**Background**
A valve maker builds flanged control valves for water and air plants. Its customers also train fitters and operators, who rarely see inside a valve at work. We need a DN100 globe control valve with an air-driven, spring-closed actuator, and a sectioned teaching version taken from the same production.

**Goals**
- 200 valves a year, of which a few are sectioned.
- The sectioned valve shows the flow path, the plug at its seat, the spring and the upper side of the actuator's moving parts. It still strokes on shop air and stands upright on a level floor.
- Lift starts at 0.3 to 0.5 bar of air and is complete by 2.1 bar, with no pressure in the line.
- When the air fails, the valve shuts by itself, with at least 3 kN of spring force at the seat.
- That force can be set with hand tools on the assembled valve.
- Flow coefficient Cv of at least 150 when fully open.
- Lift can be read from outside.

**Constraints**
- Ends to ASME B16.5 NPS 4 Class 150, flat faced; 352 mm face to face.
- The uncut valve holds 19.6 bar at 38 °C, outdoors. The sectioned valve never carries line pressure.
- Air supply up to 4.1 bar through a G1/4 port.
- Actuators must interchange with those in service: mounting neck 71.4 mm, 16 threads per inch. Positioners mount on two M8 holes 57.15 mm apart.
- At most 1,150 mm high and 520 mm across. The sectioned valve weighs at most 130 kg, so that a training room's lifting trolley can carry it.
- The sectioned valve lasts 10,000 full strokes.
- Works cost at most 3,000 dollars uncut, and at most 600 dollars more when sectioned.

The designer's answer:

**What the air and the line ask for**

Two loads size the valve. Line pressure of 19.6 bar acts on the plug, and supply air of 4.1 bar acts on whatever lifts it. The sectioned valve sees only the second, held to 1.5 bar, but apart from its spring, base plate and guards it comes from the same lots, so every piece is designed whole, and the metal ones that are opened are cut last on the mill. Separate castings for a few teaching valves a year would not fit the 600 dollars allowed for sectioning.

**A plug that the line can't push open**

Cv 150 leads to a seat port of 86 mm, which is 5,810 mm². A solid plug over that port would feel 5,810 × 1.96 = 11.4 kN at full line pressure, so the spring would have to be several times stronger than the 3 kN asked for. I therefore use a balanced plug: four 12 mm holes bring the inlet pressure to its upper end. What remains is at most the ring between the 91 mm cage bore and the 86 mm port, 695 mm² or 1.4 kN, and it acts towards shut. Pressure on the 16 mm stem pushes the other way, but with only 0.4 kN.

The plug slides in a cage with 0.15 mm of play. Four ports, 50 mm wide at most, would match the seat area in 5,810 / 200 = 29 mm of height if they were rectangular. Ports that start narrow give finer control at small lift, so the stroke becomes 38 mm. Two scarf-cut PTFE rings, each pressed outward by an O-ring, close the path past the plug.

Seat ring and plug are hardened 420 stainless, turned and ground. The cage is 316, turned from hollow bar with milled ports.

**Body and bonnet**

The body is cast steel: an S-shaped web sends the flow up through the seat, and a core forms that passage more cheaply than welding it up. The casting has 3 mm or more of stock on its machined faces. The bonnet clamps cage and seat ring on three graphite gaskets, each squeezed from 2 to 1.4 mm. Then its raised land meets the body metal to metal, so further torque can't crush the gaskets.

Five graphite packing rings seal the 16 mm valve stem. A hardened bush under them guides it.

**Diaphragm size**

At 0.5 bar, 3 kN needs at least 600 cm², with nothing left for friction. The 520 mm limit allows more. A 470 mm rim, a 312 mm plate and a case bore of 395 mm give a mean diameter of about 354 mm, or 980 cm².

A piston of that area would need a 354 mm finished bore and a sliding seal with its friction. A diaphragm needs only two spun steel cases. At 200 a year, spinning also avoids the press tools that drawn cases would need, which serves the cost limit. The cases are S355, 6.35 mm thick.

The diaphragm is 3 mm neoprene with nylon cloth in its middle. It pushes up on a cast aluminium plate whose web thickens from 10 mm near the rim to 20 mm at the hub, so that the hub feeds the rim as the casting freezes.

**One spring, set from the side**

Several small springs in a shallow case would save height, but setting them together from outside takes an extra plate across all of them. One central spring can be set by a single nut, and 1,150 mm leaves room for it in a tower.

The uncut valve's spring has 20 mm wire and 380 N/mm. Fitted 10 mm shorter than free, it gives 3.8 kN; at full lift, 48 × 380 = 18.2 kN. Divided by 980 cm², that is 0.39 and 1.86 bar. The cut case of the sectioned valve asks for a softer spring, with 18 mm wire and 237 N/mm. Its bore is the same 72 mm, so plate hub and carrier fit both.

An adjuster with bar slots runs on a fixed hollow M45 × 2 screw and is reached through an opening in the tower. A 51112 thrust bearing keeps it from twisting the spring. Backed right off, the adjuster rises 15 mm, 5 mm more than the preload, or 2.3 mm more in the sectioned valve, so the case is opened with no spring load on it.

**Where the lift ends**

Air at 4.1 bar pushes with 0.41 × 98,000 = 40 kN. At full lift the spring takes 18.2 kN and a stop must take the other 22 kN. A stop at the top of the tower would send that through the upper case, which is cut open. So the upper of two nuts on the actuator stem meets the bronze stem guide after 38 mm, and the surplus stays below the diaphragm. A stop tube 1 mm short of the adjusting screw is only a back-up.

The same two nuts pinch the pointer disc, which shows the lift on a scale beside it.

**Joining actuator to valve**

A ductile iron yoke, sand cast, sits on the 71.4 mm neck with 0.2 mm of play and is held by a threaded lock ring. Its open window gives access to the gland and to a split coupling, which joins both stems and lets the seat position be set at assembly.

The stem guide has 0.1 mm of play and the seal box above it 0.3 mm, so side load goes to the bronze and not to the O-rings. The air port seals on a spot face in the boss under the lower case.

**Where to cut**

Body, bonnet, cage, tower and upper case are opened towards the same side. The lower case stays whole. The cut in the upper case stops above the rim's bend, on which the diaphragm rolls, so the air chamber still works. The body keeps three quarters of its 226 mm foot, too little to stand on safely. Three M10 screws therefore hold a round aluminium plate under it, 500 mm across and 12 mm thick. The foot is milled shorter by as much, so the valve grows no higher. That leaves 8 mm of floor under the bowl, enough for a body without line pressure. In steel the plate would weigh 18 kg and leave next to nothing of the 130 kg limit for the regulator and the relief valve.

Clear polycarbonate guards, 3 mm thick, keep hands out of the windows. One is formed to lie on the upper case and stand round the tower. Two trays, cemented from sheet, close the yoke's window at front and back. M4 screws hold them, in holes drilled when the valve is cut. The two holes in the upper case lie midway between tower and rim, away from the weld ends and the window's corners.

**What is bought**

Spring lock washers, screws, nuts, studs, pins, O-rings, packing, graphite gaskets, PTFE rings and the thrust bearing are bought. Most are standard items, which also serves the cost limit.

**Order of assembly**

1. Screw stem and plug together and lock them with a nut.
2. Bolt the base plate under a sectioned body. Stack seat ring, cage and plug in the body; bolt the bonnet down; pack the gland.
3. Weld boss to lower case, and tower, head and adjusting screw to upper case; paint.
4. Screw guide, seal box and boss to the yoke; lock the yoke on the bonnet.
5. Clamp the diaphragm on its stem and pass the stem down through the seals.
6. Add stop tube, spring and bearing; close the case with the adjuster backed off, then set the preload.
7. Hold the actuator stem up with 0.4 bar, or 0.31 bar in the sectioned valve, fit nuts and disc, seat the plug and clamp the coupling.
8. Screw the guards onto the sectioned valve.

**Check against the brief**

- Ends and length: met uncut, 352 mm as asked, with flat 229 mm flanges and eight 19 mm holes on a 190.5 mm circle, as B16.5 has them. The section removes half of the outlet flange.
- Neck, positioner holes and G1/4 port: met, with 71.4 mm and 16 threads per inch, two M8 holes 57.15 mm apart, and a G1/4 thread in the boss.
- Size and mass: size met, 1,019 mm high (limit 1,150), 470 mm across uncut and 500 mm sectioned (limit 520). The sectioned valve weighs 118 kg with base plate and guards, so whatever is still to be added may weigh at most 12 kg; to be weighed. The uncut valve weighs 114 kg and what the section removes.
- Spring force at the seat: met uncut, 3.8 kN before packing friction, adjustable with a bar. Sectioned, 3 kN leaves nothing for that friction: to be measured, and made up with the bar.
- Lift pressures: 0.39 and 1.86 bar uncut, 0.31 and 1.22 bar sectioned, by calculation, without friction; to be tested.
- Cv: estimated at 170; to be tested.
- 19.6 bar of line pressure uncut, and 4.1 bar of supply air: to be tested.
- Outdoor use uncut: not shown. The access plate has no gasket, and the adjuster and screw behind it are only blackened. A seal there and better protection against rust have to be worked out.
- Views and reading of lift: met. The sections bare the flow path, the plug at its seat, the spring and the top of the diaphragm plate; the disc passes five ticks, 9.5 mm apart.
- Standing upright: met on a level floor. The cut leaves 80 mm from the axis to the foot's tipping edge, so without the base plate about 1,120 × 80 / 1,019 = 88 N at the top would tip it. With the plate it takes 1,160 × 250 / 1,019 = 285 N. It should still be tied back by its inlet flange.
- 10,000 strokes sectioned: to be tested. The estimate is some tens of thousands, limited by the tower's weld ends.
- Cost: not costed. Shared lots, spun cases and standard parts serve it. The sectioned valve's own spring, regulator, relief valve, guards and base plate count towards its 600 dollars.

The cut upper case is the main trade-off. At 18.2 kN its window corners are estimated at 350 MPa, against 355 for the steel, and the weld ends yield locally. The sectioned valve therefore has a softer spring, which keeps at least 3 kN at the seat but reaches only 12 kN at full lift, or 350 × 12 / 18.2 = 231 MPa. At 9,000 / 38 = 237 N/mm it is fitted 12.7 mm shorter than free, still within the 15 mm that the adjuster backs off. The model that follows shows the sectioned valve, with this spring. With the softer spring screwed down 9 mm further, as far as a bar reaches, the cut case carries 12 + 9 × 0.237 = 14.1 kN, or 271 MPa. The force may therefore be set in use, though the 1.5 bar allowed below may then not complete the lift. The sectioned valve isn't for modulating service. If its stop nuts came loose, air at 4.1 bar would send 40 kN through the cut case and bend it. A regulator and a relief valve fixed to its air port must hold the air to 1.5 bar, or 14.7 kN. The regulator must let the air back out when the supply fails, so that the valve still shuts, and the relief valve must pass all that a failed regulator lets through. Both still have to be chosen by these flows. The model doesn't have them, and no sectioned valve may leave the works without them. At the tightest setting the spring's estimated safety for millions of strokes is only 0.98, so uncut valves shouldn't modulate there either. They would also start to lift only at 19 × 380 = 7.2 kN, or 0.74 bar, and need 57 × 380 = 21.7 kN, or 2.21 bar, for full lift, which misses the 0.5 and 2.1 bar allowed. A stop that ends the adjuster's way down sooner has to be added; the model doesn't have it.

If the plug seizes shut, 36.5 kN stretches the valve stem's M12 thread. At 36,500 / 88 = 415 MPa it is loaded beyond the yield of annealed 316. This stays open: the stem needs a stronger steel before uncut valves are released. A thicker foot alone won't do, as the M16 thread at its top would still see 36,500 / 167 = 219 MPa, also beyond that yield. The guards close the windows of case, tower and yoke, but the body's section and its two ends stay open towards the plug, which shuts with 3 kN. Hands must stay out there while it strokes. A clear guard for that section and covers for the ends still have to be worked out; the model doesn't have them, and no sectioned valve may leave the works without them either. Several machined edges are deburred by hand before painting.

design.py (build123d, millimetres) builds the pieces and their assembly, and ends with product, the parts list, where each made piece names the folder of its shop programs. Its other words: bodies: what moves as one, the first standing still; joins: how the copies of a body hold; joints: a tree, each at 0 in the pose drawn; holds_by: the pair that keeps a setting, or hand, or load; stops: copies that meet at the end of a range; springs: their two ends; order: each copy with the way it comes from, and how far; show: about six seconds of the product at work; slings: cloth or cord fast to two bodies; in_place: wound, tied or threaded where it sits; yearly: how many are made in a year; spec: the ratings, loads, sizes and flows of such a product. Part 1 of 2:

FILE: design.py
"""Cage-guided globe control valve, DN100 Class 150, with a spring-to-close diaphragm actuator, sectioned for teaching."""
from functools import cache
from math import atan2, cos, degrees, hypot, radians, sin, tan

from build123d import *


STROKE = 38
PLAY = 0.1  # on the diameter of a register or a guide
EDGE = 1  # usual chamfer
STOCK = 3  # on the machined faces of castings
DRAFT = 1.5
SLOPE = tan(radians(DRAFT))
CUTTER_R = 10  # inside corners of deep milled cuts
CLEAR = {3: 3.4, 4: 4.5, 8: 9, 10: 11, 20: 22}  # clearance holes
COARSE = {3: 0.5, 4: 0.7, 5: 0.8, 8: 1.25, 10: 1.5, 20: 2.5}  # ISO pitches
FINE = 1.5  # pitch of the stem threads
RELIEF_W, RELIEF = 3, 2.4  # thread relief: width, and depth on the diameter

# The sections, as angles from the outlet
QUARTER, BONNET_TURN, CAGE_CUT, WINDOW_CUT = (-90, 0), 22.5, (-77.5, 22.5), (-104, -6)
FRONT = -50  # the side from which the sections are looked into

# Body; ends to ASME B16.5 NPS 4 Class 150, flat faced; length to ISA 75.08.01
FACE_TO_FACE, FLANGE_D, FLANGE_T, PIPE_BORE = 352, 229, 24, 102
FLANGE_PCD, FLANGE_HOLE, FLANGE_HOLES = 190.5, 19, 8
PIPE_Z, BODY_H, BODY_D, NECK_D, BLEND, DUCT_BLEND = 133, 272, 226, 136, 6, 20
WEB_Z, WEB_TOP, SEAT_BORE, THROAT_D, FLOOR_Z = 126, 146, 122, 140, 20
BODY_STOCK, FLANGE_DRAFT = 5.5, 1
GLOBE = [(BODY_D / 2, 42, 8), (100, 56, 12), (132, PIPE_Z, 120), (100, 207, 14), (BODY_D / 2, 224, 12)]  # (r, z, rounding)
BOWL = [(66, FLOOR_Z, 14), (104, 114, 30), (104, 160, 30), (THROAT_D / 2 - STOCK, 230, 10)]  # the room inside the globe
NECK = [(134, NECK_D / 2, 20), (70, 102, 50), (0, 90)]  # (x, r, rounding)
DUCT = [(130, PIPE_BORE / 2, 50), (70, 80, 40), (0, 74)]  # the room inside a neck
WEB_OVER = [(-100, BODY_H), (-82, WEB_TOP + STOCK, 14), (84, WEB_TOP + STOCK, 6), (104, 79, 22), (FACE_TO_FACE, 79)]  # (x, z, rounding)
WEB_UNDER = [(FACE_TO_FACE, 0), (92, 0), (78, WEB_Z, 18), (-100, WEB_Z, 26), (-130, BODY_H)]
RECESS_D, RECESS_H = 153, 4
GASKET_SHEET, GASKET_T = 2, 1.4  # graphite laminate, free and as squeezed once the bonnet has landed on the body
SEAT_GASKET, CAGE_GASKET, BONNET_GASKET = (135, 122.5), (152.5, 140.5), (152.5, 126)  # the top one carries the load of the other two
STUD_D, STUD_L, STUD_DEPTH, STUD_PCD, STUDS = 20, 85, 28, 182, 8
FITTED_STUDS = [BONNET_TURN + k * 360 / STUDS for k in range(STUDS - 2)]  # the other two fall in the section

# Seat ring, cage and plug
SEAT_D, SEAT_T, SEAT_PORT, SEAT_ANGLE, SEAT_RECESS = 135, 11, 86, 30, 3
NOTCH_AT, NOTCH_W = -70, 28  # in the seat ring's rim
SEAT_Z = WEB_TOP + GASKET_T
CAGE_Z = SEAT_Z + SEAT_T - SEAT_RECESS
CAGE_D, CAGE_BORE, CAGE_FLANGE_T, CAGE_RIM, CAGE_REGISTER = 116, 91, 13, 8, 4
CAGE_FLANGE_Z = BODY_H - RECESS_H + GASKET_T
PORTS, PORT_START, PORT_W, PORT_FOOT_W, PORT_KNEE, PORT_R = 4, 46.5, 50, 24, 27, 6  # together as large as the seat's port
PORT_LOW, PORT_HIGH = SEAT_RECESS, SEAT_RECESS + STROKE
PLUG_D, PLUG_H, PLUG_NOSE, PLUG_HUB_D, PLUG_HUB_H = CAGE_BORE - 0.15, 87, 6, 20, 19
PLUG_Z = CAGE_Z - PLUG_NOSE
CONE_D = PLUG_D - 1  # where the cones of plug and seat meet the seat's face
PLUG_HOLLOW_D, PLUG_HOLLOW_H, BALANCE_D, BALANCE_PCD, BALANCE_HOLES = 68, 57, 12, 48, 4
PLUG_RINGS, PLUG_RING_W, PLUG_RING_T = (58, 75), 4.5, 1.5  # flat PTFE rings
SCARFS_AT = (90, 210)  # their cuts are staggered, and run on the cage's wall
PLUG_CORD, PLUG_GROOVE_D, PLUG_GROOVE_W = 3.5, 82, 4.7  # an O-ring behind each presses it on the cage
STEM_D, STEM_NECK_D, STEM_TOP, STEM_THREAD_L = 16, 12, 482, 41
STEM_STEP_Z = 306  # the full diameter runs on under the bush, so that 19 of it are still guided at full lift
STEM_SOCKET, STEM_TIP, STEM_FOOT_L, PLUG_NUT_AF, PLUG_NUT_H = 18, 9, 43, 18, 6
STEM_Z = PLUG_Z + PLUG_HOLLOW_H - STEM_TIP

# Bonnet and gland; yoke boss 2-13/16 inch, 16 threads an inch
BONNET_Z, BONNET_T, BONNET_CROWN, BONNET_CROWN_D, BONNET_NECK_D = 275, 30, 4, 140, 88
LAND_D, LAND_H = 166, BONNET_Z - BODY_H  # the raised face that is bolted metal to metal on the body
YOKE_Z, BONNET_TOP, MOUNT_D, MOUNT_PITCH = 362, 401, 71.4, 25.4 / 16
DOME_D, DOME_Z, DOME_H, DOME_R, BONNET_NECK_R, STEM_HOLE = 44, 312, 11, 5, 8, 17
BOX_D, BOX_Z, BUSH_H = 28, 324, 41
PACKINGS, PACKING_FREE, PACKING_H = 5, 6, 4.5  # a ring's height as bought, and as seated
FOLLOWER_Z = BOX_Z + BUSH_H + PACKINGS * PACKING_H
FOLLOWER_D, FOLLOWER_GROOVES, BEAD_W = BOX_D - 2 * PLAY, (5, 10), 1.1  # all of it enters the box, which leaves 15 of take-up
GLAND_Z, GLAND_T, GLAND_D, GLAND_EAR_D, GLAND_SPAN = 416, 12.7, 42, 17, 50  # 67 long: the lock ring's thread crests, 69.7, pass over it
GLAND_STUD_D, GLAND_STUD_L, GLAND_STUD_DEPTH = 8, 55, 14
LOCK_D, LOCK_LUG_D, LOCK_LUG_W, LOCK_LUGS, LOCK_H, LOCK_FACE, LOCK_TURN, LUG_R = 87, 96, 24, 6, 15, 2, -37.5, 4

# Yoke, from its foot
YOKE_H, YOKE_W, YOKE_DEPTH, LEG_T, YOKE_FOOT_T, YOKE_FOOT_D = 289, 163, 60, 16, 22, 94
YOKE_OUT_R, YOKE_IN_R, LEG_KNEE, LEG_TOP, LEG_TOP_W = 42, 20, 208, 267, 134
LEG_KNEE_R, LEG_EDGE_R, LEG_CORNER_R, LEG_LEAN, CHIN_R = 60, 2.5, 5, 4, 10
YOKE_WINDOW, YOKE_CHIN_D, TOWER_D = 234, 116, 139.7
YOKE_SCREW_D, YOKE_SCREW_L, YOKE_SCREW_DEPTH, YOKE_SCREW_SPAN, SEAT_PAD_Y, SEAT_PAD_W = 10, 70, 13, 68, 22, 108
PAD_Y, PAD_Z, PAD_SPAN, PAD_R, PAD_PEAK, PAD_TAP, PAD_TAP_DEPTH = 75, 246, 57.15, 10, 270, 8, 14  # positioner pad, holes 2-1/4 inch apart
RIB_X, RIB_Z, RIB_T, RIB_GUSSET = 40, 166, 9, 10
SCALE_W, SCALE_H, SCALE_X, SCALE_SLOT, SCALE_SCREW_D, SCALE_SCREWS, TICKS, TICK_L = 18, 56, -49, 32, 3, 21, 5, 5
LOCK_WASHER = {8: (14.8, 2), 10: (18.1, 2.2)}  # DIN 127: outside, thickness
BOSS_Z = YOKE_Z + YOKE_H

# Cases
RIM_Z, RIM_D, CASE_D, CASE_T, CASE_R, RIM_R = 736, 470, 408, 6.35, 32, 7
UPPER_H, UPPER_CROWN, LOWER_H, LOWER_CROWN = 63, 12, 48.5, 3
SILL_H, SILL_R = 8, 9.525  # the section ends above the rim's bend, on which the diaphragm rolls, and has round corners
CASE_SCREW_D, CASE_SCREW_L, CASE_PCD, CASE_SCREWS, CASE_TURN = 10, 25, 442, 24, 5
DIAPHRAGM_T, DIAPHRAGM_Z, FOLD_D, FOLD_R = 3, 700, 364, 22
PLY_T, PLY_MARGIN = 0.5, 3  # the nylon cloth in its middle, and the rubber round the cloth's edges
CLAMPED_T = 2.5  # the diaphragm as squeezed: at the rim by the screws' torque, at the middle down to the collar's step
CASE_Z = RIM_Z - CLAMPED_T / 2 - LOWER_H
RIM_TOP = RIM_Z + CLAMPED_T / 2 + CASE_T
BOSS_SPIGOT_D, BOSS_SPIGOT_H, BOSS_SEAM = 110, 5, 26
AIR_D, AIR_PITCH, AIR_THREAD_L, AIR_DRILL, AIR_FACE_D = 13.157, 25.4 / 19, 13, 11.8, 22
AIR_Z, AIR_FACE_Y, AIR_RISER_Y, AIR_RISER_D = 14, 68.5, 46, 8

# Actuator stem, and what seals and guides it
ROD_Z, ROD_TOP, ROD_D, ROD_THREAD_D, ROD_THREAD_TOP, ROD_TAIL_D = 496, 786, 23.5, 22, 572, 20
ROD_TIP_D, ROD_LEAD_Z, ROD_LEAD_L = 18, 760, 3  # the top thread passes freely through the collar's O-ring, and a cone leads it on
GUIDE_D, GUIDE_L, GUIDE_FLANGE_D, GUIDE_FLANGE_T = 40, 61, 54, 8
PILOT_H = 3  # the guide's flange stands so far into the case's boss, and centres it
SEAL_BOX_Z = BOSS_Z + PILOT_H
SEAL_BOX_D, SEAL_BOX_H, ROD_RINGS, BOX_RING_Z = 46, 24, (7, 17), 12
CORD, GROOVE_W, GROOVE_H = 3, 4.15, 2.5  # O-rings of the actuator
NIP = 2 * (CORD - GROOVE_H)
COLLAR_Z, COLLAR_D, COLLAR_FLANGE_D, COLLAR_H, COLLAR_STEP_D, COLLAR_TIP_D, COLLAR_TIP_H = 694, 36, 78, 74, 44, 33, 17
COLLAR_AF, COLLAR_FLAT_H = 27, 14  # a spanner holds it against its nut
COLLAR_BORE, COLLAR_TAP_L, COLLAR_RING_Z, ROD_SEAT_L, GRUB_D, GRUB_L, GRUB_Z = 20.5, 29, 44, 26, 5, 6, 62.5
COLLAR_NUT_AF, COLLAR_NUT_H = 55, 14  # DIN 936
PLATE_Z = DIAPHRAGM_Z + DIAPHRAGM_T
PLATE_D, PLATE_T, PLATE_SEAT_D, PLATE_HUB_D, PLATE_HUB_H, PLATE_EDGE_T, PLATE_LIP, PLATE_R = 312, 20, 120, 70, 12, 10, 13, 5  # the web feeds the rim as it freezes
LIP_W, LIP_R = 8, 3
STOP_D, STOP_TOP, TAIL_TOP, TOMMY_D = 31, 831, 886, 6
STOP_Z = COLLAR_Z + COLLAR_H
COUPLING_Z, COUPLING_H, COUPLING_D, COUPLING_END_D, COUPLING_FLAT, COUPLING_GAP = 450, 78, 46, 37, 20.5, 1.6
COUPLING_BOLT_D, COUPLING_BOLT_L = 10, 60
STOP_NUT_AF, STOP_NUT_H, DISC_D, DISC_T, SHEET_T = 34, 11, 64, 1.52, 0.76  # nuts to ISO 8675
DISC_Z = BOSS_Z - GUIDE_L - STROKE - STOP_NUT_H - DISC_T  # the upper nut ends the lift on the stem guide, so the cases don't carry surplus air thrust
SCALE_Z = DISC_Z + DISC_T / 2 + STROKE / 2

# Spring and tower
SPRING_Z = PLATE_Z + PLATE_T
SPRING_D, SPRING_WIRE, SPRING_L, SPRING_FREE, SPRING_COILS = 108, 18, 216, 228.7, 6.2  # 237 N/mm: 0.3 to 1.2 bar; uncut valves have 112, 20, 216, 226, 5.5
CARRIER_Z = SPRING_Z + SPRING_L
CARRIER_D, CARRIER_T, CARRIER_BORE, CARRIER_NOSE, CARRIER_RIM = 104, 4, 48, 12, 3
BEARING_BORE, BEARING_D, BEARING_H, BALL_D, BALLS = 60, 85, 17, 9.525, 21  # thrust bearing 51112
BEARING_Z = CARRIER_Z + CARRIER_T
ADJUSTER_Z = BEARING_Z + BEARING_H
ADJUSTER_D, ADJUSTER_T, ADJUSTER_NOSE, BAR_SLOTS, BAR_SLOT_W, BAR_SLOT_L = 112, 15, 12, 8, 13, 16  # a bar swings 56 degrees in the opening
SCREW_D, SCREW_PITCH, SCREW_SPIGOT_D, SCREW_BORE = 45, 2, 38, 24  # the stem's tail clears the bore of the welded tower by 2 all round
SCREW_Z = STOP_TOP + STROKE + 1  # the stop tube backs up the stop nuts
TOWER_Z, TOWER_TOP, TOWER_WALL, TOWER_SPIGOT_D, WINDOW_TOP, WINDOW_R = 785, 1002, 8, 137, 958, 7.5
WINDOW_W, WINDOW_FLOOR = 66, 20  # each half of the window: its width from the cut face, and its floor from the axis
TOWER_SHOULDER = RIM_Z + CLAMPED_T / 2 + UPPER_H
HEAD_T, HEAD_D = 12, 129  # the adjuster backs off 2.3 further than the spring's preload, and 5 in uncut valves
COVER_T, COVER_R, COVER_GASKET_T, COVER_SCREW_D, COVER_SCREW_L, COVER_PCD, COVER_SCREWS = 9, 6, 1, 8, 20, 106, 3
ACCESS_AT, ACCESS_Z, ACCESS_W, ACCESS_H, ACCESS_PLATE_W, ACCESS_PLATE_H = FRONT + 180, 970, 76, 38, 112, 50
ACCESS_SCREW_D, PAN_SCREW_L, VENT_D = 4, 6, 4
LABEL_AT, LABEL_Z, LABEL_W, LABEL_H, LABEL_PIN_D, LABEL_PIN_L, PLATE_MARGIN = 36, 894, 76, 122, 2, 5, 5

# Base plate and guards, which only the sectioned valve has
BASE_D, BASE_T, BASE_PCD, BASE_SCREWS_AT, BASE_SINK_D, BASE_SINK = 500, 12, 180, (45, 135, 225), 26, 7  # the screws' heads are sunk
GUARD_T, GUARD_CUT, GUARD_R, GUARD_TOP = 3, (-120, 10), 77, 980  # the sleeve clears the weld round the tower
GUARD_SCREWS_AT, GUARD_SCREW_R, GUARD_SCREW_L = (-112, 2), 135, 8
TRAY_W, TRAY_H, TRAY_DEPTH, TRAY_FLANGE_W, TRAY_Z, TRAY_SPAN, TRAY_RISE = 136, 220, 30, 158, 120, 147, 120  # on the yoke's legs
CASE_LEAN = atan2(UPPER_CROWN, CASE_D / 2 - TOWER_D / 2 - 6)  # slope of the upper case's cone

STANDING = (Align.CENTER, Align.CENTER, Align.MIN)


def outline(*corners):
    """Adds a polygon to the sketch; a third number rounds that corner."""
    Polygon(*[c[:2] for c in corners], align=None)
    for c in corners:
        if len(c) > 2:
            fillet(vertices().sort_by_distance((*c[:2], 0))[0], c[2])


def turned(*corners):
    """A turned shape from its corners (diameter, z); a third number chamfers that corner."""
    with BuildPart() as shape:
        with BuildSketch(Plane.XZ):
            Polygon(*[(c[0] / 2, c[1]) for c in corners], align=None)
            for c in corners:
                if len(c) > 2:
                    chamfer(vertices().sort_by_distance((c[0] / 2, c[1], 0))[0], c[2])
        revolve(axis=Axis.Z)
    return shape.part


def ring(outside, inside, height, z=0):
    return turned((inside, z), (outside, z), (outside, z + height), (inside, z + height))


def polar(radius, angle):
    return radius * cos(radians(angle)), radius * sin(radians(angle))


def radial(radius, angle, z):
    """A plane that touches a cylinder and looks outward, its y up."""
    return Plane((*polar(radius, angle), z), x_dir=(*polar(1, angle + 90), 0), z_dir=(*polar(1, angle), 0))


def sector(angles, top, radius=RIM_D):
    """What a section takes away, up to top."""
    with BuildPart() as wedge:
        with BuildSketch(Plane.XZ.rotated((0, 0, angles[0]))):
            Polygon((0, -RIM_D), (radius, -RIM_D), (radius, top), (0, top), align=None)
        revolve(axis=Axis.Z, revolution_arc=angles[1] - angles[0])
    return wedge.part


def bore(d, depth):
    """A flat-bottomed hole below each current location."""
    Cylinder(d / 2, depth, align=(Align.CENTER, Align.CENTER, Align.MAX), mode=Mode.SUBTRACT)


def drilled(d, depth):
    """A drilled hole with its 140 degree point below each current location."""
    add(turned((0, 0), (d, 0), (d, -depth), (0, -depth - d / 2 / tan(radians(70)))), mode=Mode.SUBTRACT)


def tapped(d, depth, pitch=None):
    """A blind tapped hole: full thread 2 pitches past the screw, drilled 2 pitches deeper."""
    pitch = pitch or COARSE[d]
    bore(d, depth + 2 * pitch)
    drilled(round(d - pitch + 0.01, 1), depth + 4 * pitch)


def creases(part):
    """The edges at which two faces meet at an angle."""
    sides = {}
    for face in part.faces():
        for edge in face.edges():
            sides.setdefault(edge, []).append(face.normal_at(edge @ 0.5))
    return [edge for edge, normals in sides.items() if normals[0].get_angle(normals[-1]) > 5]


def junctions(part):
    """The creases of the body that lie between its flanges and bosses, without their rims."""
    return [e for e in creases(part) if abs((p := e @ 0.5).X) < FACE_TO_FACE / 2 - 1 and hypot(p.Y, p.Z - PIPE_Z) < FLANGE_D / 2 - 2]


# ---------------------------------------------------------------- valve

@cache
def body_outside():
    """The globe and its two flanged necks as cast, with stock on four faces."""
    end, back, lean = FACE_TO_FACE / 2 + BODY_STOCK, FACE_TO_FACE / 2 - FLANGE_T, FLANGE_D / 2 * tan(radians(FLANGE_DRAFT))
    pipe = Plane.XZ.shift_origin((0, 0, PIPE_Z))
    with BuildPart() as shell:
        with BuildSketch(Plane.XY):
            Polygon((back - lean / 2, 0), (back + 1.5 * lean, -FLANGE_D), (end, -FLANGE_D), (end, FLANGE_D), (back + 1.5 * lean, FLANGE_D), align=None)
            mirror(about=Plane.YZ)
        extrude(amount=BODY_H)
        with Locations((0, 0, PIPE_Z)):
            Cylinder(FLANGE_D / 2, 2 * FACE_TO_FACE, rotation=(0, 90, 0), mode=Mode.INTERSECT)
        with BuildSketch(pipe):
            outline((0, 0), (end, 0), (end, NECK_D / 2), *NECK)
            mirror(about=Plane.YZ)
        revolve(axis=Axis(pipe.origin, (1, 0, 0)))
        with BuildSketch(Plane.XZ):
            outline((0, -BODY_STOCK), (BODY_D / 2, -BODY_STOCK), *GLOBE, (BODY_D / 2, BODY_H + BODY_STOCK), (0, BODY_H + BODY_STOCK))
        revolve(axis=Axis.Z)
        fillet(junctions(shell.part), BLEND)
    return shell.part


@cache
def body_passages():
    """The cored room: inlet and bowl under an S-shaped web, gallery and outlet over it."""
    end, top = FACE_TO_FACE / 2 + BODY_STOCK, BODY_H + BODY_STOCK
    pipe = Plane.XZ.shift_origin((0, 0, PIPE_Z))
    with BuildPart() as room:
        with BuildSketch(Plane.XZ):
            outline((0, FLOOR_Z), *BOWL, (THROAT_D / 2 - STOCK, top), (0, top))
        revolve(axis=Axis.Z)
        with BuildSketch(pipe):
            outline((0, 0), (end, 0), (end, PIPE_BORE / 2), *DUCT)
            mirror(about=Plane.YZ)
        revolve(axis=Axis(pipe.origin, (1, 0, 0)))
        fillet(junctions(room.part), DUCT_BLEND)
        with BuildSketch(Plane.XZ):
            outline(*WEB_OVER, *WEB_UNDER)
        extrude(amount=BODY_D, both=True, mode=Mode.SUBTRACT)
        fillet(junctions(room.part), BLEND)
        with Locations((0, 0, PIPE_Z)):
            Cylinder(SEAT_BORE / 2 - STOCK, 2 * (WEB_TOP - WEB_Z))
    return room.part

def make_body():
    with BuildPart() as body:
        add(body_outside())
        add(body_passages(), mode=Mode.SUBTRACT)
        Box(FACE_TO_FACE, 2 * BODY_D, BODY_H, align=STANDING, mode=Mode.INTERSECT)
        with Locations((0, 0, BODY_H)):
            bore(RECESS_D, RECESS_H)
            bore(THROAT_D, BODY_H - WEB_TOP)
            bore(SEAT_BORE, BODY_H - WEB_Z + STOCK)
            with Locations(*[polar(STUD_PCD / 2, a) for a in FITTED_STUDS]):
                tapped(STUD_D, STUD_DEPTH)
        for side in (1, -1):
            with Locations(Plane((side * FACE_TO_FACE / 2, 0, PIPE_Z), x_dir=(0, 1, 0), z_dir=(side, 0, 0))):
                with PolarLocations(FLANGE_PCD / 2, FLANGE_HOLES, 180 / FLANGE_HOLES):
                    bore(FLANGE_HOLE, FLANGE_T + 2)
        Cylinder(BODY_D, BASE_T, align=STANDING, mode=Mode.SUBTRACT)  # the foot makes room for the base plate
        with Locations(*[Location((*polar(BASE_PCD / 2, a), BASE_T), (180, 0, 0)) for a in BASE_SCREWS_AT]):
            tapped(CASE_SCREW_D, CASE_SCREW_L - BASE_T + BASE_SINK)
        add(sector(QUARTER, BODY_H + 1), mode=Mode.SUBTRACT)
    return body.part


def seat_blank():
    foot, face, spigot = WEB_Z - SEAT_Z, SEAT_T - SEAT_RECESS, SEAT_BORE - 2 * PLAY
    cone = (CONE_D - SEAT_PORT) / 2 / tan(radians(SEAT_ANGLE))
    return turned((SEAT_PORT, foot, EDGE), (spigot, foot, EDGE), (spigot, 0), (SEAT_D, 0, EDGE / 2), (SEAT_D, SEAT_T, EDGE / 2),
                  (CAGE_D + 2 * PLAY, SEAT_T), (CAGE_D + 2 * PLAY, face), (CONE_D, face), (SEAT_PORT, face - cone))


def make_seat_ring():
    with BuildPart() as seat:
        add(seat_blank())
        with Locations((SEAT_D / 2, 0, SEAT_T - SEAT_RECESS)):
            Box(SEAT_D / 2, NOTCH_W, SEAT_T, align=STANDING, mode=Mode.SUBTRACT)
    return seat.part


def cage_blank():
    flange, rim = CAGE_FLANGE_Z - CAGE_Z, CAGE_FLANGE_Z - CAGE_Z + CAGE_FLANGE_T
    register, edge = THROAT_D - 2 * PLAY, RECESS_D - 0.5
    return turned((CAGE_BORE, 0), (CAGE_D, 0, EDGE), (CAGE_D, flange - CAGE_REGISTER), (register, flange - CAGE_REGISTER, EDGE / 2), (register, flange),
                  (edge, flange), (edge, rim, EDGE / 2), (CAGE_D, rim), (CAGE_D, rim + CAGE_RIM, EDGE), (CAGE_BORE, rim + CAGE_RIM, EDGE))


def port_outline():
    """A port that widens as the plug rises."""
    foot, side, low, high = PORT_FOOT_W / 2 - PORT_R, PORT_W / 2 - PORT_R, PORT_LOW + PORT_R, PORT_HIGH - PORT_R
    with BuildSketch() as port:
        Polygon((-foot, low), (foot, low), (side, PORT_KNEE), (side, high), (-side, high), (-side, PORT_KNEE), align=None)
        offset(amount=PORT_R)
    return port.sketch


CAGE_SECTION = [angle - PORT_START for angle in CAGE_CUT]


def make_cage():
    with BuildPart() as cage:
        add(cage_blank())
        with BuildSketch(*[radial(CAGE_D / 2, k * 360 / PORTS, 0) for k in range(PORTS)]):
            add(port_outline())
        extrude(amount=-CAGE_D / 4, mode=Mode.SUBTRACT)
        add(sector(CAGE_SECTION, BODY_H), mode=Mode.SUBTRACT)
    return cage.part

def plug_blank():
    lean, top = 2 * tan(radians(SEAT_ANGLE)), PLUG_H + PLUG_HUB_H
    with BuildPart() as plug:
        add(turned((PLUG_HOLLOW_D, 0, EDGE), (CONE_D - PLUG_NOSE * lean, 0), (PLUG_D, PLUG_NOSE + (PLUG_D - CONE_D) / lean), (PLUG_D, PLUG_H, EDGE),
                   (PLUG_HUB_D, PLUG_H), (PLUG_HUB_D, top, EDGE), (STEM_NECK_D + PLAY, top), (STEM_NECK_D + PLAY, top - STEM_SOCKET),
                   (STEM_NECK_D, top - STEM_SOCKET), (STEM_NECK_D, PLUG_HOLLOW_H), (PLUG_HOLLOW_D, PLUG_HOLLOW_H)))
        for z in PLUG_RINGS:
            add(ring(PLUG_D + 1, PLUG_GROOVE_D, PLUG_GROOVE_W, z - PLUG_GROOVE_W / 2), mode=Mode.SUBTRACT)
    return plug.part


def make_plug():
    with BuildPart() as plug:
        add(plug_blank())
        with Locations((0, 0, PLUG_H)), PolarLocations(BALANCE_PCD / 2, BALANCE_HOLES, 45):
            bore(BALANCE_D, PLUG_H)
    return plug.part


def make_valve_stem():
    step, top = STEM_STEP_Z - STEM_Z, STEM_TOP - STEM_Z
    return turned((0, 0), (STEM_NECK_D, 0, EDGE), (STEM_NECK_D, step), (STEM_D, step, EDGE), (STEM_D, top, EDGE), (0, top))


def bonnet_blank():
    """The bonnet as turned, from the underside of its flange."""
    joint, shoulder, top = CAGE_FLANGE_Z + CAGE_FLANGE_T + GASKET_T - BONNET_Z, YOKE_Z - BONNET_Z, BONNET_TOP - BONNET_Z
    rim, dome, crown = joint + CAGE_RIM - 1, DOME_Z - BONNET_Z, BONNET_T + BONNET_CROWN
    with BuildPart() as bonnet:
        with BuildSketch(Plane.XZ):
            outline((RECESS_D / 2, -LAND_H), (LAND_D / 2, -LAND_H), (LAND_D / 2, 0), (BODY_D / 2, 0), (BODY_D / 2, BONNET_T, 1.5),
                    (BONNET_CROWN_D / 2 + BONNET_CROWN / 2, BONNET_T),
                    (BONNET_CROWN_D / 2, crown, 2), (BONNET_NECK_D / 2, crown, BONNET_NECK_R), (BONNET_NECK_D / 2, shoulder), (MOUNT_D / 2, shoulder),
                    (MOUNT_D / 2, top - EDGE), (MOUNT_D / 2 - EDGE, top), (BOX_D / 2 + EDGE, top), (BOX_D / 2, top - EDGE), (BOX_D / 2, BOX_Z - BONNET_Z),
                    (STEM_HOLE / 2, BOX_Z - BONNET_Z), (STEM_HOLE / 2, dome), (DOME_D / 2, dome, DOME_R), (DOME_D / 2 + DOME_H / 4, dome - DOME_H, DOME_R),
                    (CAGE_BORE / 2, rim), (CAGE_D / 2 + 2 * PLAY, rim), (CAGE_D / 2 + 2 * PLAY, joint), (RECESS_D / 2, joint))
        revolve(axis=Axis.Z)
    return bonnet.part


def make_bonnet():
    with BuildPart() as bonnet:
        add(bonnet_blank())
        with Locations((0, 0, BONNET_T)), PolarLocations(STUD_PCD / 2, STUDS):
            bore(CLEAR[STUD_D], BONNET_T + LAND_H)
        with Locations((0, 0, BONNET_TOP - BONNET_Z)), PolarLocations(GLAND_SPAN / 2, 2, 90 - BONNET_TURN):
            tapped(GLAND_STUD_D, GLAND_STUD_DEPTH)
        add(sector(QUARTER, YOKE_Z - BONNET_Z), mode=Mode.SUBTRACT)
    return bonnet.part


def make_guide_bush():
    return turned((STEM_D + PLAY, 0, EDGE / 2), (BOX_D - PLAY, 0, EDGE), (BOX_D - PLAY, BUSH_H, EDGE / 2), (STEM_D + PLAY, BUSH_H, EDGE / 2))


def make_follower():
    top, hole = GLAND_Z - FOLLOWER_Z, STEM_D + 0.5
    with BuildPart() as follower:
        add(turned((hole, 0), (FOLLOWER_D, 0, EDGE / 2), (FOLLOWER_D, top, EDGE), (hole, top)))
        for down in FOLLOWER_GROOVES:
            add(ring(FOLLOWER_D + 1, FOLLOWER_D - 2, BEAD_W, top - down - BEAD_W / 2), mode=Mode.SUBTRACT)
    return follower.part


def gland_outline():
    ear, hub, span = GLAND_EAR_D / 2, GLAND_D / 2, GLAND_SPAN / 2
    lift = (hub - ear) / span
    x, y = (1 - lift ** 2) ** 0.5, lift
    with BuildSketch() as oval:
        Polygon((hub * x, hub * y), (ear * x, span + ear * y), (-ear * x, span + ear * y), (-hub * x, hub * y), align=None)
        with Locations((0, span)):
            Circle(ear)
        mirror(about=Plane.XZ)
        Circle(hub)
    return oval.sketch


def make_gland_flange():
    with BuildPart() as flange:
        extrude(gland_outline(), GLAND_T)
        Hole(STEM_HOLE / 2)
        with GridLocations(0, GLAND_SPAN, 1, 2):
            Hole(CLEAR[GLAND_STUD_D] / 2)
    return flange.part


def lock_ring_blank():
    return turned((MOUNT_D, 0), (LOCK_D - 2, 0), (LOCK_D - 2, LOCK_FACE), (LOCK_LUG_D, LOCK_FACE), (LOCK_LUG_D, LOCK_H, EDGE / 2), (MOUNT_D, LOCK_H))


def lug_gap():
    """The gap between two hammer lugs, on the x axis."""
    half = 180 / LOCK_LUGS - degrees(atan2(LOCK_LUG_W, LOCK_LUG_D))
    width = LOCK_LUG_D * sin(radians(half))
    with BuildSketch() as gap:
        with Locations((LOCK_D / 2 + width / 2, 0)):
            RectangleRounded(width, width, LUG_R)
    return gap.sketch


def make_lock_ring():
    with BuildPart() as lock:
        add(lock_ring_blank())
        with BuildSketch():
            with PolarLocations(0, LOCK_LUGS):
                add(lug_gap())
        extrude(amount=LOCK_H, mode=Mode.SUBTRACT)
    return lock.part


# ---------------------------------------------------------------- yoke and coupling

def yoke_bosses(floor, roof):
    """The round foot and head, with draft on the sides that face each other."""
    head, foot, top = TOWER_D / 2, YOKE_FOOT_D / 2, YOKE_H + STOCK + 1
    with BuildPart() as bosses:
        with BuildSketch(Plane.XZ):
            outline((0, roof), (YOKE_CHIN_D / 2, roof, LEG_EDGE_R), (head, LEG_TOP - LEG_CORNER_R, CHIN_R), (head, top), (0, top))
            outline((0, -STOCK), (foot, -STOCK), (foot, floor), (0, floor))
        revolve(axis=Axis.Z)
        with BuildSketch(Plane.YZ):
            Polygon((0, floor - 0.5), (head, floor - 0.5 - head * SLOPE), (head, roof + 0.5 + head * SLOPE), (0, roof + 0.5), align=None)
            mirror(about=Plane.YZ)
        extrude(amount=head, both=True, mode=Mode.SUBTRACT)
    return bosses.part


@cache
def yoke_casting():
    """Parted through both legs, with stock on the foot, the head and the pad."""
    out, inside = YOKE_W / 2, YOKE_W / 2 - LEG_T
    floor, roof, ear = YOKE_FOOT_T + STOCK, YOKE_WINDOW - STOCK - 1, polar(PAD_R, 60)
    with BuildPart() as yoke:
        with BuildSketch(Plane.XZ):
            outline((0, -STOCK), (out, -STOCK, YOKE_OUT_R), (out, LEG_KNEE, LEG_KNEE_R), (LEG_TOP_W / 2, LEG_TOP, LEG_CORNER_R), (0, LEG_TOP), (0, roof),
                    (inside - LEG_LEAN, roof, LEG_CORNER_R), (inside, LEG_KNEE, LEG_KNEE_R), (inside, floor, YOKE_IN_R), (0, floor))
            mirror(about=Plane.YZ)
        extrude(amount=YOKE_DEPTH / 2, both=True, taper=DRAFT)
        fillet([e for e in yoke.edges() if abs((e @ 0.5).Y) > YOKE_DEPTH / 2 - 1], LEG_EDGE_R)
        add(yoke_bosses(floor, roof))
        with BuildSketch(Plane.XZ.offset(PAD_Y + STOCK)), Locations((0, PAD_Z)):
            SlotCenterToCenter(PAD_SPAN, 2 * PAD_R)
            Polygon((-PAD_SPAN / 2 - ear[0], ear[1]), (0, 0), (PAD_SPAN / 2 + ear[0], ear[1]), (0, PAD_PEAK - PAD_Z), align=None)
            fillet(vertices().sort_by(Axis.Y)[-1], 2 * PAD_R)
        extrude(amount=YOKE_DEPTH / 2 - PAD_Y - 2 * STOCK, taper=-DRAFT)
        with BuildSketch(Plane.XZ):
            outline((-RIB_X, YOKE_WINDOW), (-inside - LEG_LEAN, YOKE_WINDOW), (-inside - LEG_LEAN, RIB_Z - 1.5 * RIB_GUSSET), (RIB_GUSSET - inside, RIB_Z),
                    (-RIB_X, RIB_Z, LEG_EDGE_R))
        extrude(amount=RIB_T / 2, both=True, taper=DRAFT)
    return yoke.part


SCALE_SCREW_Z = [SCALE_Z - 2 + side * SCALE_SCREWS / 2 for side in (-1, 1)]


def make_yoke():
    with BuildPart() as yoke:
        add(yoke_casting())
        Box(2 * YOKE_W, 2 * PAD_Y, YOKE_H, align=STANDING, mode=Mode.INTERSECT)
        with BuildSketch(Plane.XZ), Locations((0, YOKE_FOOT_T + 2 * CUTTER_R)):  # seat of the lock ring
            RectangleRounded(SEAT_PAD_W, 4 * CUTTER_R, CUTTER_R)
        extrude(amount=YOKE_FOOT_D, both=True, mode=Mode.SUBTRACT)
        with BuildSketch(Plane.XZ.offset(SEAT_PAD_Y)), Locations((0, YOKE_WINDOW - 2 * CUTTER_R)):  # seats of the screws
            RectangleRounded(SEAT_PAD_W, 4 * CUTTER_R, CUTTER_R)
        mirror(extrude(amount=PAD_Y, mode=Mode.SUBTRACT), Plane.XZ, mode=Mode.SUBTRACT)
        with Locations((0, 0, YOKE_FOOT_T)):
            bore(MOUNT_D + 2 * PLAY, YOKE_FOOT_T)
        with Locations((0, 0, YOKE_H)):
            bore(GUIDE_FLANGE_D + 0.5, GUIDE_FLANGE_T)
            bore(GUIDE_D, GUIDE_L + STOCK)
            with GridLocations(YOKE_SCREW_SPAN, YOKE_SCREW_SPAN, 2, 2):
                bore(CLEAR[YOKE_SCREW_D], GUIDE_L)
        with Locations(radial(PAD_Y, -90, PAD_Z)), GridLocations(PAD_SPAN, 0, 2, 1):
            tapped(PAD_TAP, PAD_TAP_DEPTH)
        with Locations(*[Location((SCALE_X, -RIB_T / 2, z - YOKE_Z), (90, 0, 0)) for z in SCALE_SCREW_Z]):
            bore(SCALE_SCREW_D, RIB_T)
        for side in (-90, 90):
            with Locations(radial(YOKE_DEPTH / 2, side, TRAY_Z)), GridLocations(TRAY_SPAN, TRAY_RISE, 2, 2):
                tapped(ACCESS_SCREW_D, GUARD_SCREW_L - GUARD_T)
    return yoke.part


def make_travel_scale():
    """A slotted strip with a tick at each quarter of the stroke, on both edges."""
    with BuildPart() as strip:
        with BuildSketch():
            RectangleRounded(SCALE_W, SCALE_H, 2)
            SlotOverall(SCALE_SLOT, CLEAR[SCALE_SCREW_D], rotation=90, mode=Mode.SUBTRACT)
        extrude(amount=SHEET_T)
        with BuildSketch(Plane.XY.offset(SHEET_T)), GridLocations(SCALE_W - TICK_L - 1, STROKE / (TICKS - 1), 2, TICKS):
            Rectangle(TICK_L, 0.3)
        extrude(amount=-0.3, mode=Mode.SUBTRACT)
    return strip.part


def coupling_blank():
    low, high, core = STEM_TOP - COUPLING_Z + 3, ROD_Z - COUPLING_Z - 3, ROD_THREAD_D - FINE
    return turned((STEM_D, 0), (COUPLING_END_D, 0), (COUPLING_D, COUPLING_H / 2), (COUPLING_END_D, COUPLING_H), (ROD_THREAD_D, COUPLING_H),
                  (ROD_THREAD_D, high), (core, high), (core, low), (STEM_D, low))


def make_coupling_half():
    """One of a matched pair: tapped whole, then sawn in two, so that the bolt draws both threads tight across the gap."""
    with BuildPart() as half:
        add(coupling_blank())
        split(bisect_by=Plane.XZ.offset(COUPLING_GAP / 2))
        split(bisect_by=Plane.XZ.offset(COUPLING_FLAT), keep=Keep.BOTTOM)
        with Locations(radial(COUPLING_FLAT, -90, COUPLING_H / 2)):
            bore(CLEAR[COUPLING_BOLT_D], COUPLING_FLAT)
    return half.part


def make_pointer_disc():
    return ring(DISC_D, ROD_THREAD_D + 0.5, DISC_T)


# ---------------------------------------------------------------- actuator

def case_line(depth, crown):
    """The outside of a case as corners (r, z, radius), from its flat centre at z = 0 to the back of its rim."""
    return [(0, 0), (TOWER_D / 2 + 6, 0, 100), (CASE_D / 2, crown, CASE_R), (CASE_D / 2, depth - CASE_T, RIM_R), (RIM_D / 2, depth - CASE_T)]


def sheet_line(corners):
    with BuildLine() as line:
        FilletPolyline(*[c[:2] for c in corners], radius=[c[2] for c in corners[1:-1]])
    return line.wire()


def dish(corners, thickness):
    """A round shell of one thickness, on the upper side of a line of corners."""
    under = sheet_line(corners)
    over = under.offset_2d(thickness, side=Side.LEFT, closed=True)
    with BuildPart() as shell:
        with BuildSketch(Plane.XZ):
            add(Face(over))
        revolve(axis=Axis.Z)
    return shell.part


def case(depth, crown, hole):
    with BuildPart() as shell:
        add(dish(case_line(depth, crown), CASE_T))
        Hole(hole / 2)
        with PolarLocations(CASE_PCD / 2, CASE_SCREWS, CASE_TURN):
            Hole(CLEAR[CASE_SCREW_D] / 2)
    return shell.part


def make_lower_case():
    return case(LOWER_H, LOWER_CROWN, BOSS_SPIGOT_D + 0.5)


def case_window():
    """The section in the upper case, which leaves its rim and the rim's bend whole."""
    with BuildPart() as window:
        with BuildSketch(Plane.XY.offset(CASE_T + SILL_H - UPPER_H)):
            Polygon((0, 0), polar(RIM_D, WINDOW_CUT[0]), polar(RIM_D, WINDOW_CUT[1]), align=None)
        extrude(amount=UPPER_H)
        fillet(window.edges().group_by(Axis.Z)[0].sort_by(SortBy.LENGTH)[:2], SILL_R)
    return window.part


def make_upper_case():
    with BuildPart() as upper:
        add(mirror(case(UPPER_H, UPPER_CROWN, TOWER_SPIGOT_D + 0.5), Plane.XY, mode=Mode.PRIVATE))
        add(case_window(), mode=Mode.SUBTRACT)
        with Locations(*[on_cone(a, 1) for a in GUARD_SCREWS_AT]):
            bore(ACCESS_SCREW_D, 2 * CASE_T)
    return upper.part


def boss_blank():
    top, hole, pocket = CASE_Z - BOSS_Z, ROD_D + 1.5, PILOT_H + SEAL_BOX_H
    with BuildPart() as boss:
        add(turned((GUIDE_FLANGE_D, 0, EDGE / 2), (TOWER_D, 0, EDGE / 2), (TOWER_D, top), (BOSS_SPIGOT_D, top), (BOSS_SPIGOT_D, top + BOSS_SPIGOT_H, EDGE),
                   (hole, top + BOSS_SPIGOT_H), (hole, pocket), (SEAL_BOX_D, pocket), (SEAL_BOX_D, PILOT_H, EDGE), (GUIDE_FLANGE_D, PILOT_H)))
        add(ring(TOWER_D + 1, TOWER_D - 1, BEAD_W, BOSS_SEAM), mode=Mode.SUBTRACT)
    return boss.part

def make_case_boss():
    with BuildPart() as boss:
        add(boss_blank())
        with Locations(Plane.YX), GridLocations(YOKE_SCREW_SPAN, YOKE_SCREW_SPAN, 2, 2):
            tapped(YOKE_SCREW_D, YOKE_SCREW_DEPTH)
        with Locations(radial(TOWER_D / 2, 90, AIR_Z)):
            bore(AIR_FACE_D, TOWER_D / 2 - AIR_FACE_Y)
        with Locations(radial(AIR_FACE_Y, 90, AIR_Z)):
            bore(AIR_D, AIR_THREAD_L)
            drilled(AIR_DRILL, AIR_FACE_Y - AIR_RISER_Y + AIR_RISER_D)
        with Locations((0, AIR_RISER_Y, CASE_Z - BOSS_Z + BOSS_SPIGOT_H)):
            bore(AIR_RISER_D, CASE_Z - BOSS_Z + BOSS_SPIGOT_H - AIR_Z)
    return boss.part


def make_seal_box():
    outside, inside = SEAL_BOX_D - PLAY, ROD_D + 3 * PLAY
    with BuildPart() as box:
        add(turned((inside, 0, EDGE), (outside, 0, EDGE), (outside, SEAL_BOX_H, EDGE), (inside, SEAL_BOX_H, EDGE)))
        for z in ROD_RINGS:
            add(ring(ROD_D + 2 * GROOVE_H, ROD_D, GROOVE_W, z - GROOVE_W / 2), mode=Mode.SUBTRACT)
        add(ring(SEAL_BOX_D, SEAL_BOX_D - 2 * GROOVE_H, GROOVE_W, BOX_RING_Z - GROOVE_W / 2), mode=Mode.SUBTRACT)
    return box.part


def make_stem_guide():
    under, top, outside, flange = GUIDE_L - GUIDE_FLANGE_T, GUIDE_L + PILOT_H, GUIDE_D - PLAY, GUIDE_FLANGE_D - PLAY
    return turned((ROD_D + PLAY, 0, EDGE / 2), (outside, 0, EDGE), (outside, under), (flange, under), (flange, top, EDGE / 2), (ROD_D + PLAY, top, EDGE / 2))


def make_actuator_stem():
    low, seat, top, root = ROD_THREAD_TOP - ROD_Z, COLLAR_Z - ROD_Z, ROD_TOP - ROD_Z, ROD_THREAD_D - RELIEF
    return turned((0, 0), (ROD_THREAD_D, 0, EDGE), (ROD_THREAD_D, low - RELIEF_W), (root, low - RELIEF_W), (root, low), (ROD_D, low, 1.5 * EDGE), (ROD_D, seat),
                  (root, seat), (root, seat + RELIEF_W), (ROD_THREAD_D, seat + RELIEF_W), (ROD_THREAD_D, seat + ROD_SEAT_L - EDGE),
                  (ROD_TAIL_D, seat + ROD_SEAT_L), (ROD_TAIL_D, ROD_LEAD_Z - ROD_Z), (ROD_TIP_D, ROD_LEAD_Z - ROD_Z + ROD_LEAD_L), (ROD_TIP_D, top, EDGE), (0, top))


def collar_blank():
    step, tip = PLATE_Z - COLLAR_Z, COLLAR_H - COLLAR_TIP_H
    flange = step - CLAMPED_T
    with BuildPart() as collar:
        add(turned((ROD_THREAD_D, 0), (COLLAR_FLANGE_D, 0, EDGE), (COLLAR_FLANGE_D, flange, EDGE), (COLLAR_STEP_D, flange), (COLLAR_STEP_D, step),
                   (COLLAR_D, step), (COLLAR_D, tip - FINE), (COLLAR_TIP_D, tip), (COLLAR_TIP_D, COLLAR_H, EDGE / 2),
                   (COLLAR_BORE, COLLAR_H), (COLLAR_BORE, COLLAR_TAP_L), (ROD_THREAD_D, COLLAR_TAP_L)))
        add(ring(ROD_TAIL_D + 2 * GROOVE_H, ROD_TAIL_D, GROOVE_W, COLLAR_RING_Z - GROOVE_W / 2), mode=Mode.SUBTRACT)
    return collar.part


def make_collar():
    with BuildPart() as collar:
        add(collar_blank())
        with Locations(radial(COLLAR_TIP_D / 2, 90, GRUB_Z)):
            bore(GRUB_D, COLLAR_TIP_D / 2)
        with Locations((0, 0, COLLAR_H - COLLAR_FLAT_H)), GridLocations(2 * COLLAR_AF, 0, 2, 1):
            Box(COLLAR_AF, COLLAR_D, COLLAR_FLAT_H, align=STANDING, mode=Mode.SUBTRACT)
    return collar.part


DIAPHRAGM_LINE = [(0, 0), (PLATE_D / 2 + 3, 0, PLATE_R + DIAPHRAGM_T + 3), (FOLD_D / 2, RIM_Z - DIAPHRAGM_T / 2 - DIAPHRAGM_Z, FOLD_R),
                  (RIM_D / 2, RIM_Z - DIAPHRAGM_T / 2 - DIAPHRAGM_Z)]

def diaphragm_layer(low, high, margin):
    """A layer between two heights in the diaphragm's wall, which ends margin short of its rim and its centre hole."""
    with BuildPart() as layer:
        add(dish(DIAPHRAGM_LINE, high))
        if low:
            add(dish(DIAPHRAGM_LINE, low), mode=Mode.SUBTRACT)
        Cylinder(RIM_D / 2 - margin, RIM_D, mode=Mode.INTERSECT)
        Hole(COLLAR_STEP_D / 2 + margin)
        with PolarLocations(CASE_PCD / 2, CASE_SCREWS, CASE_TURN):
            Hole(CLEAR[CASE_SCREW_D] / 2)
    return layer.part


def make_diaphragm_ply():
    """Nylon cloth, 90 N/mm each way: it carries the pressure across the fold, 14 N/mm at most at 4.1 bar."""
    return diaphragm_layer((DIAPHRAGM_T - PLY_T) / 2, (DIAPHRAGM_T + PLY_T) / 2, PLY_MARGIN)


def make_diaphragm():
    """Neoprene, cured onto both sides of the ply."""
    return diaphragm_layer(0, DIAPHRAGM_T, 0) - make_diaphragm_ply()


def make_diaphragm_plate():
    r, hub, hole = PLATE_D / 2, PLATE_T + PLATE_HUB_H, COLLAR_D / 2 + PLAY
    with BuildPart() as plate:
        with BuildSketch(Plane.XZ):
            outline((hole, 0), (r, 0, PLATE_R), (r - PLATE_LIP * SLOPE, PLATE_LIP, LIP_R), (r - LIP_W, PLATE_LIP, LIP_R),
                    (r - 1.5 * LIP_W, PLATE_EDGE_T, LIP_R), (PLATE_SEAT_D / 2, PLATE_T), (PLATE_HUB_D / 2, PLATE_T), (PLATE_HUB_D / 2, hub), (hole, hub))
        revolve(axis=Axis.Z)
    return plate.part


def make_travel_stop():
    """The stop tube and the stem's tail in one, screwed on: a whole stem is longer than the lathe"""
    shoulder, top = STOP_TOP - STOP_Z, TAIL_TOP - STOP_Z
    with BuildPart() as stop:
        add(turned((0, 0), (STOP_D, 0, EDGE / 2), (STOP_D, shoulder, EDGE / 2), (ROD_TAIL_D, shoulder), (ROD_TAIL_D, top, 2 * EDGE), (0, top)))
        with Locations(Plane.YX):
            tapped(ROD_TIP_D, ROD_TOP - STOP_Z, FINE)
        with Locations(radial(STOP_D / 2, 0, shoulder - 2 * TOMMY_D)):
            bore(TOMMY_D, STOP_D)
    return stop.part


def make_spring():
    return ring(SPRING_D, SPRING_D - 2 * SPRING_WIRE, SPRING_L)


def make_spring_carrier():
    nose, seat, top = SPRING_D - 2 * SPRING_WIRE - 2, BEARING_D, CARRIER_T + CARRIER_RIM
    return turned((CARRIER_BORE, -CARRIER_NOSE), (nose, -CARRIER_NOSE, EDGE), (nose, 0), (CARRIER_D, 0, EDGE / 2), (CARRIER_D, top, EDGE / 2), (seat, top),
                  (seat, CARRIER_T), (CARRIER_BORE, CARRIER_T))


def adjuster_blank():
    return turned((SCREW_D, -ADJUSTER_NOSE), (BEARING_BORE, -ADJUSTER_NOSE, EDGE), (BEARING_BORE, 0), (ADJUSTER_D, 0, EDGE), (ADJUSTER_D, ADJUSTER_T, EDGE),
                  (SCREW_D, ADJUSTER_T))


def make_adjuster():
    with BuildPart() as nut:
        add(adjuster_blank())
        with BuildSketch(), PolarLocations(ADJUSTER_D / 2, BAR_SLOTS):
            SlotOverall(2 * BAR_SLOT_L, BAR_SLOT_W)
        extrude(amount=ADJUSTER_T, mode=Mode.SUBTRACT)
    return nut.part


def make_adjusting_screw():
    top = TOWER_TOP - SCREW_Z
    return turned((SCREW_BORE, 0, EDGE), (SCREW_D, 0, 1.5), (SCREW_D, top - HEAD_T), (SCREW_SPIGOT_D - PLAY, top - HEAD_T), (SCREW_SPIGOT_D - PLAY, top - 4, EDGE),
                  (SCREW_BORE, top - 4))


def tower_blank():
    top, shoulder, inside = TOWER_TOP - TOWER_Z, TOWER_SHOULDER - TOWER_Z, TOWER_D - 2 * TOWER_WALL
    return turned((inside, 0), (TOWER_SPIGOT_D, 0, EDGE / 2), (TOWER_SPIGOT_D, shoulder), (TOWER_D, shoulder), (TOWER_D, top, EDGE / 2), (HEAD_D, top),
                  (HEAD_D, top - HEAD_T), (inside, top - HEAD_T))


def wrapped(at, z, width, height, rows):
    """The places of the fixings in a plate that is wrapped round the tower, as (angle, z)."""
    swing = degrees((width / 2 - PLATE_MARGIN) / (TOWER_D / 2 + SHEET_T / 2))
    return [(at + side * swing, z + row * (height / 2 - PLATE_MARGIN)) for row in rows for side in (-1, 1)]


LABEL_PINS = wrapped(LABEL_AT, LABEL_Z, LABEL_W, LABEL_H, (-1, 1))
ACCESS_SCREWS = wrapped(ACCESS_AT, ACCESS_Z, ACCESS_PLATE_W, ACCESS_PLATE_H, (0,))


def make_tower():
    with BuildPart() as tower:
        add(tower_blank())
        for angle, side in zip(WINDOW_CUT, (1, -1)):
            with BuildSketch(radial(WINDOW_FLOOR, angle, 0)), Locations((side * WINDOW_W / 2, 0)):
                RectangleRounded(WINDOW_W, 2 * (WINDOW_TOP - TOWER_Z), WINDOW_R)
            extrude(amount=TOWER_D / 2, mode=Mode.SUBTRACT)
        with BuildSketch(radial(TOWER_D / 2, ACCESS_AT, ACCESS_Z - TOWER_Z)):
            RectangleRounded(ACCESS_W, ACCESS_H, WINDOW_R)
        extrude(amount=-TOWER_D / 4, mode=Mode.SUBTRACT)
        for places, d in ((LABEL_PINS, LABEL_PIN_D), (ACCESS_SCREWS, ACCESS_SCREW_D)):
            with Locations(*[radial(TOWER_D / 2, a, z - TOWER_Z) for a, z in places]):
                bore(d, 2 * TOWER_WALL)
    return tower.part


def head_blank():
    return turned((SCREW_SPIGOT_D, 0, EDGE / 2), (HEAD_D - PLAY, 0, EDGE / 2), (HEAD_D - PLAY, HEAD_T, 3), (SCREW_SPIGOT_D, HEAD_T, 3))  # bevelled for the welds


def make_tower_head():
    with BuildPart() as head:
        add(head_blank())
        with PolarLocations(COVER_PCD / 2, COVER_SCREWS):
            Hole(COVER_SCREW_D / 2)
    return head.part


def make_cover():
    with BuildPart() as cover:
        Cylinder(TOWER_D / 2, COVER_T, align=STANDING)
        fillet(cover.edges().sort_by(Axis.Z)[-1], COVER_R)
        with PolarLocations(COVER_PCD / 2, COVER_SCREWS):
            Hole(CLEAR[COVER_SCREW_D] / 2)
    return cover.part


def make_cover_gasket():
    with BuildPart() as gasket:
        add(ring(TOWER_D - 1, COVER_PCD - 22, COVER_GASKET_T))
        with PolarLocations(COVER_PCD / 2, COVER_SCREWS):
            Hole(CLEAR[COVER_SCREW_D] / 2)
    return gasket.part


def wrapped_plate(width, height, rows, hole):
    """A plate rolled to the tower, centred on the x axis."""
    half = degrees(width / (TOWER_D + SHEET_T))
    with BuildPart() as plate:
        add(ring(TOWER_D + 2 * SHEET_T, TOWER_D, height, -height / 2))
        add(sector((-half, half), height), mode=Mode.INTERSECT)
        with Locations(*[radial(TOWER_D / 2 + 2, a, z) for a, z in wrapped(0, 0, width, height, rows)]):
            bore(hole, 4)
    return plate.part


def make_nameplate():
    return wrapped_plate(LABEL_W, LABEL_H, (-1, 1), LABEL_PIN_D + 0.5)


def make_access_plate():
    with BuildPart() as plate:
        add(wrapped_plate(ACCESS_PLATE_W, ACCESS_PLATE_H, (0,), CLEAR[ACCESS_SCREW_D]))
        with Locations(radial(TOWER_D / 2 + 2, 0, 0)):
            bore(VENT_D, 4)
    return plate.part


# ---------------------------------------------------------------- base plate and guards

def make_base_plate():
    with BuildPart() as plate:
        add(turned((0, 0), (BASE_D, 0, EDGE), (BASE_D, BASE_T, EDGE), (0, BASE_T)))
        with Locations(*[polar(BASE_PCD / 2, a) for a in BASE_SCREWS_AT]):
            Hole(CLEAR[CASE_SCREW_D] / 2)
            Cylinder(BASE_SINK_D / 2, BASE_SINK, align=STANDING, mode=Mode.SUBTRACT)
    return plate.part


def cone_z(radius):
    """The height of the upper case's cone, from the top of that case."""
    return (TOWER_D / 2 + 6 - radius) * tan(CASE_LEAN)


def off_cone(angle):
    """The way straight out of the upper case's cone."""
    return (*polar(sin(CASE_LEAN), angle), cos(CASE_LEAN))
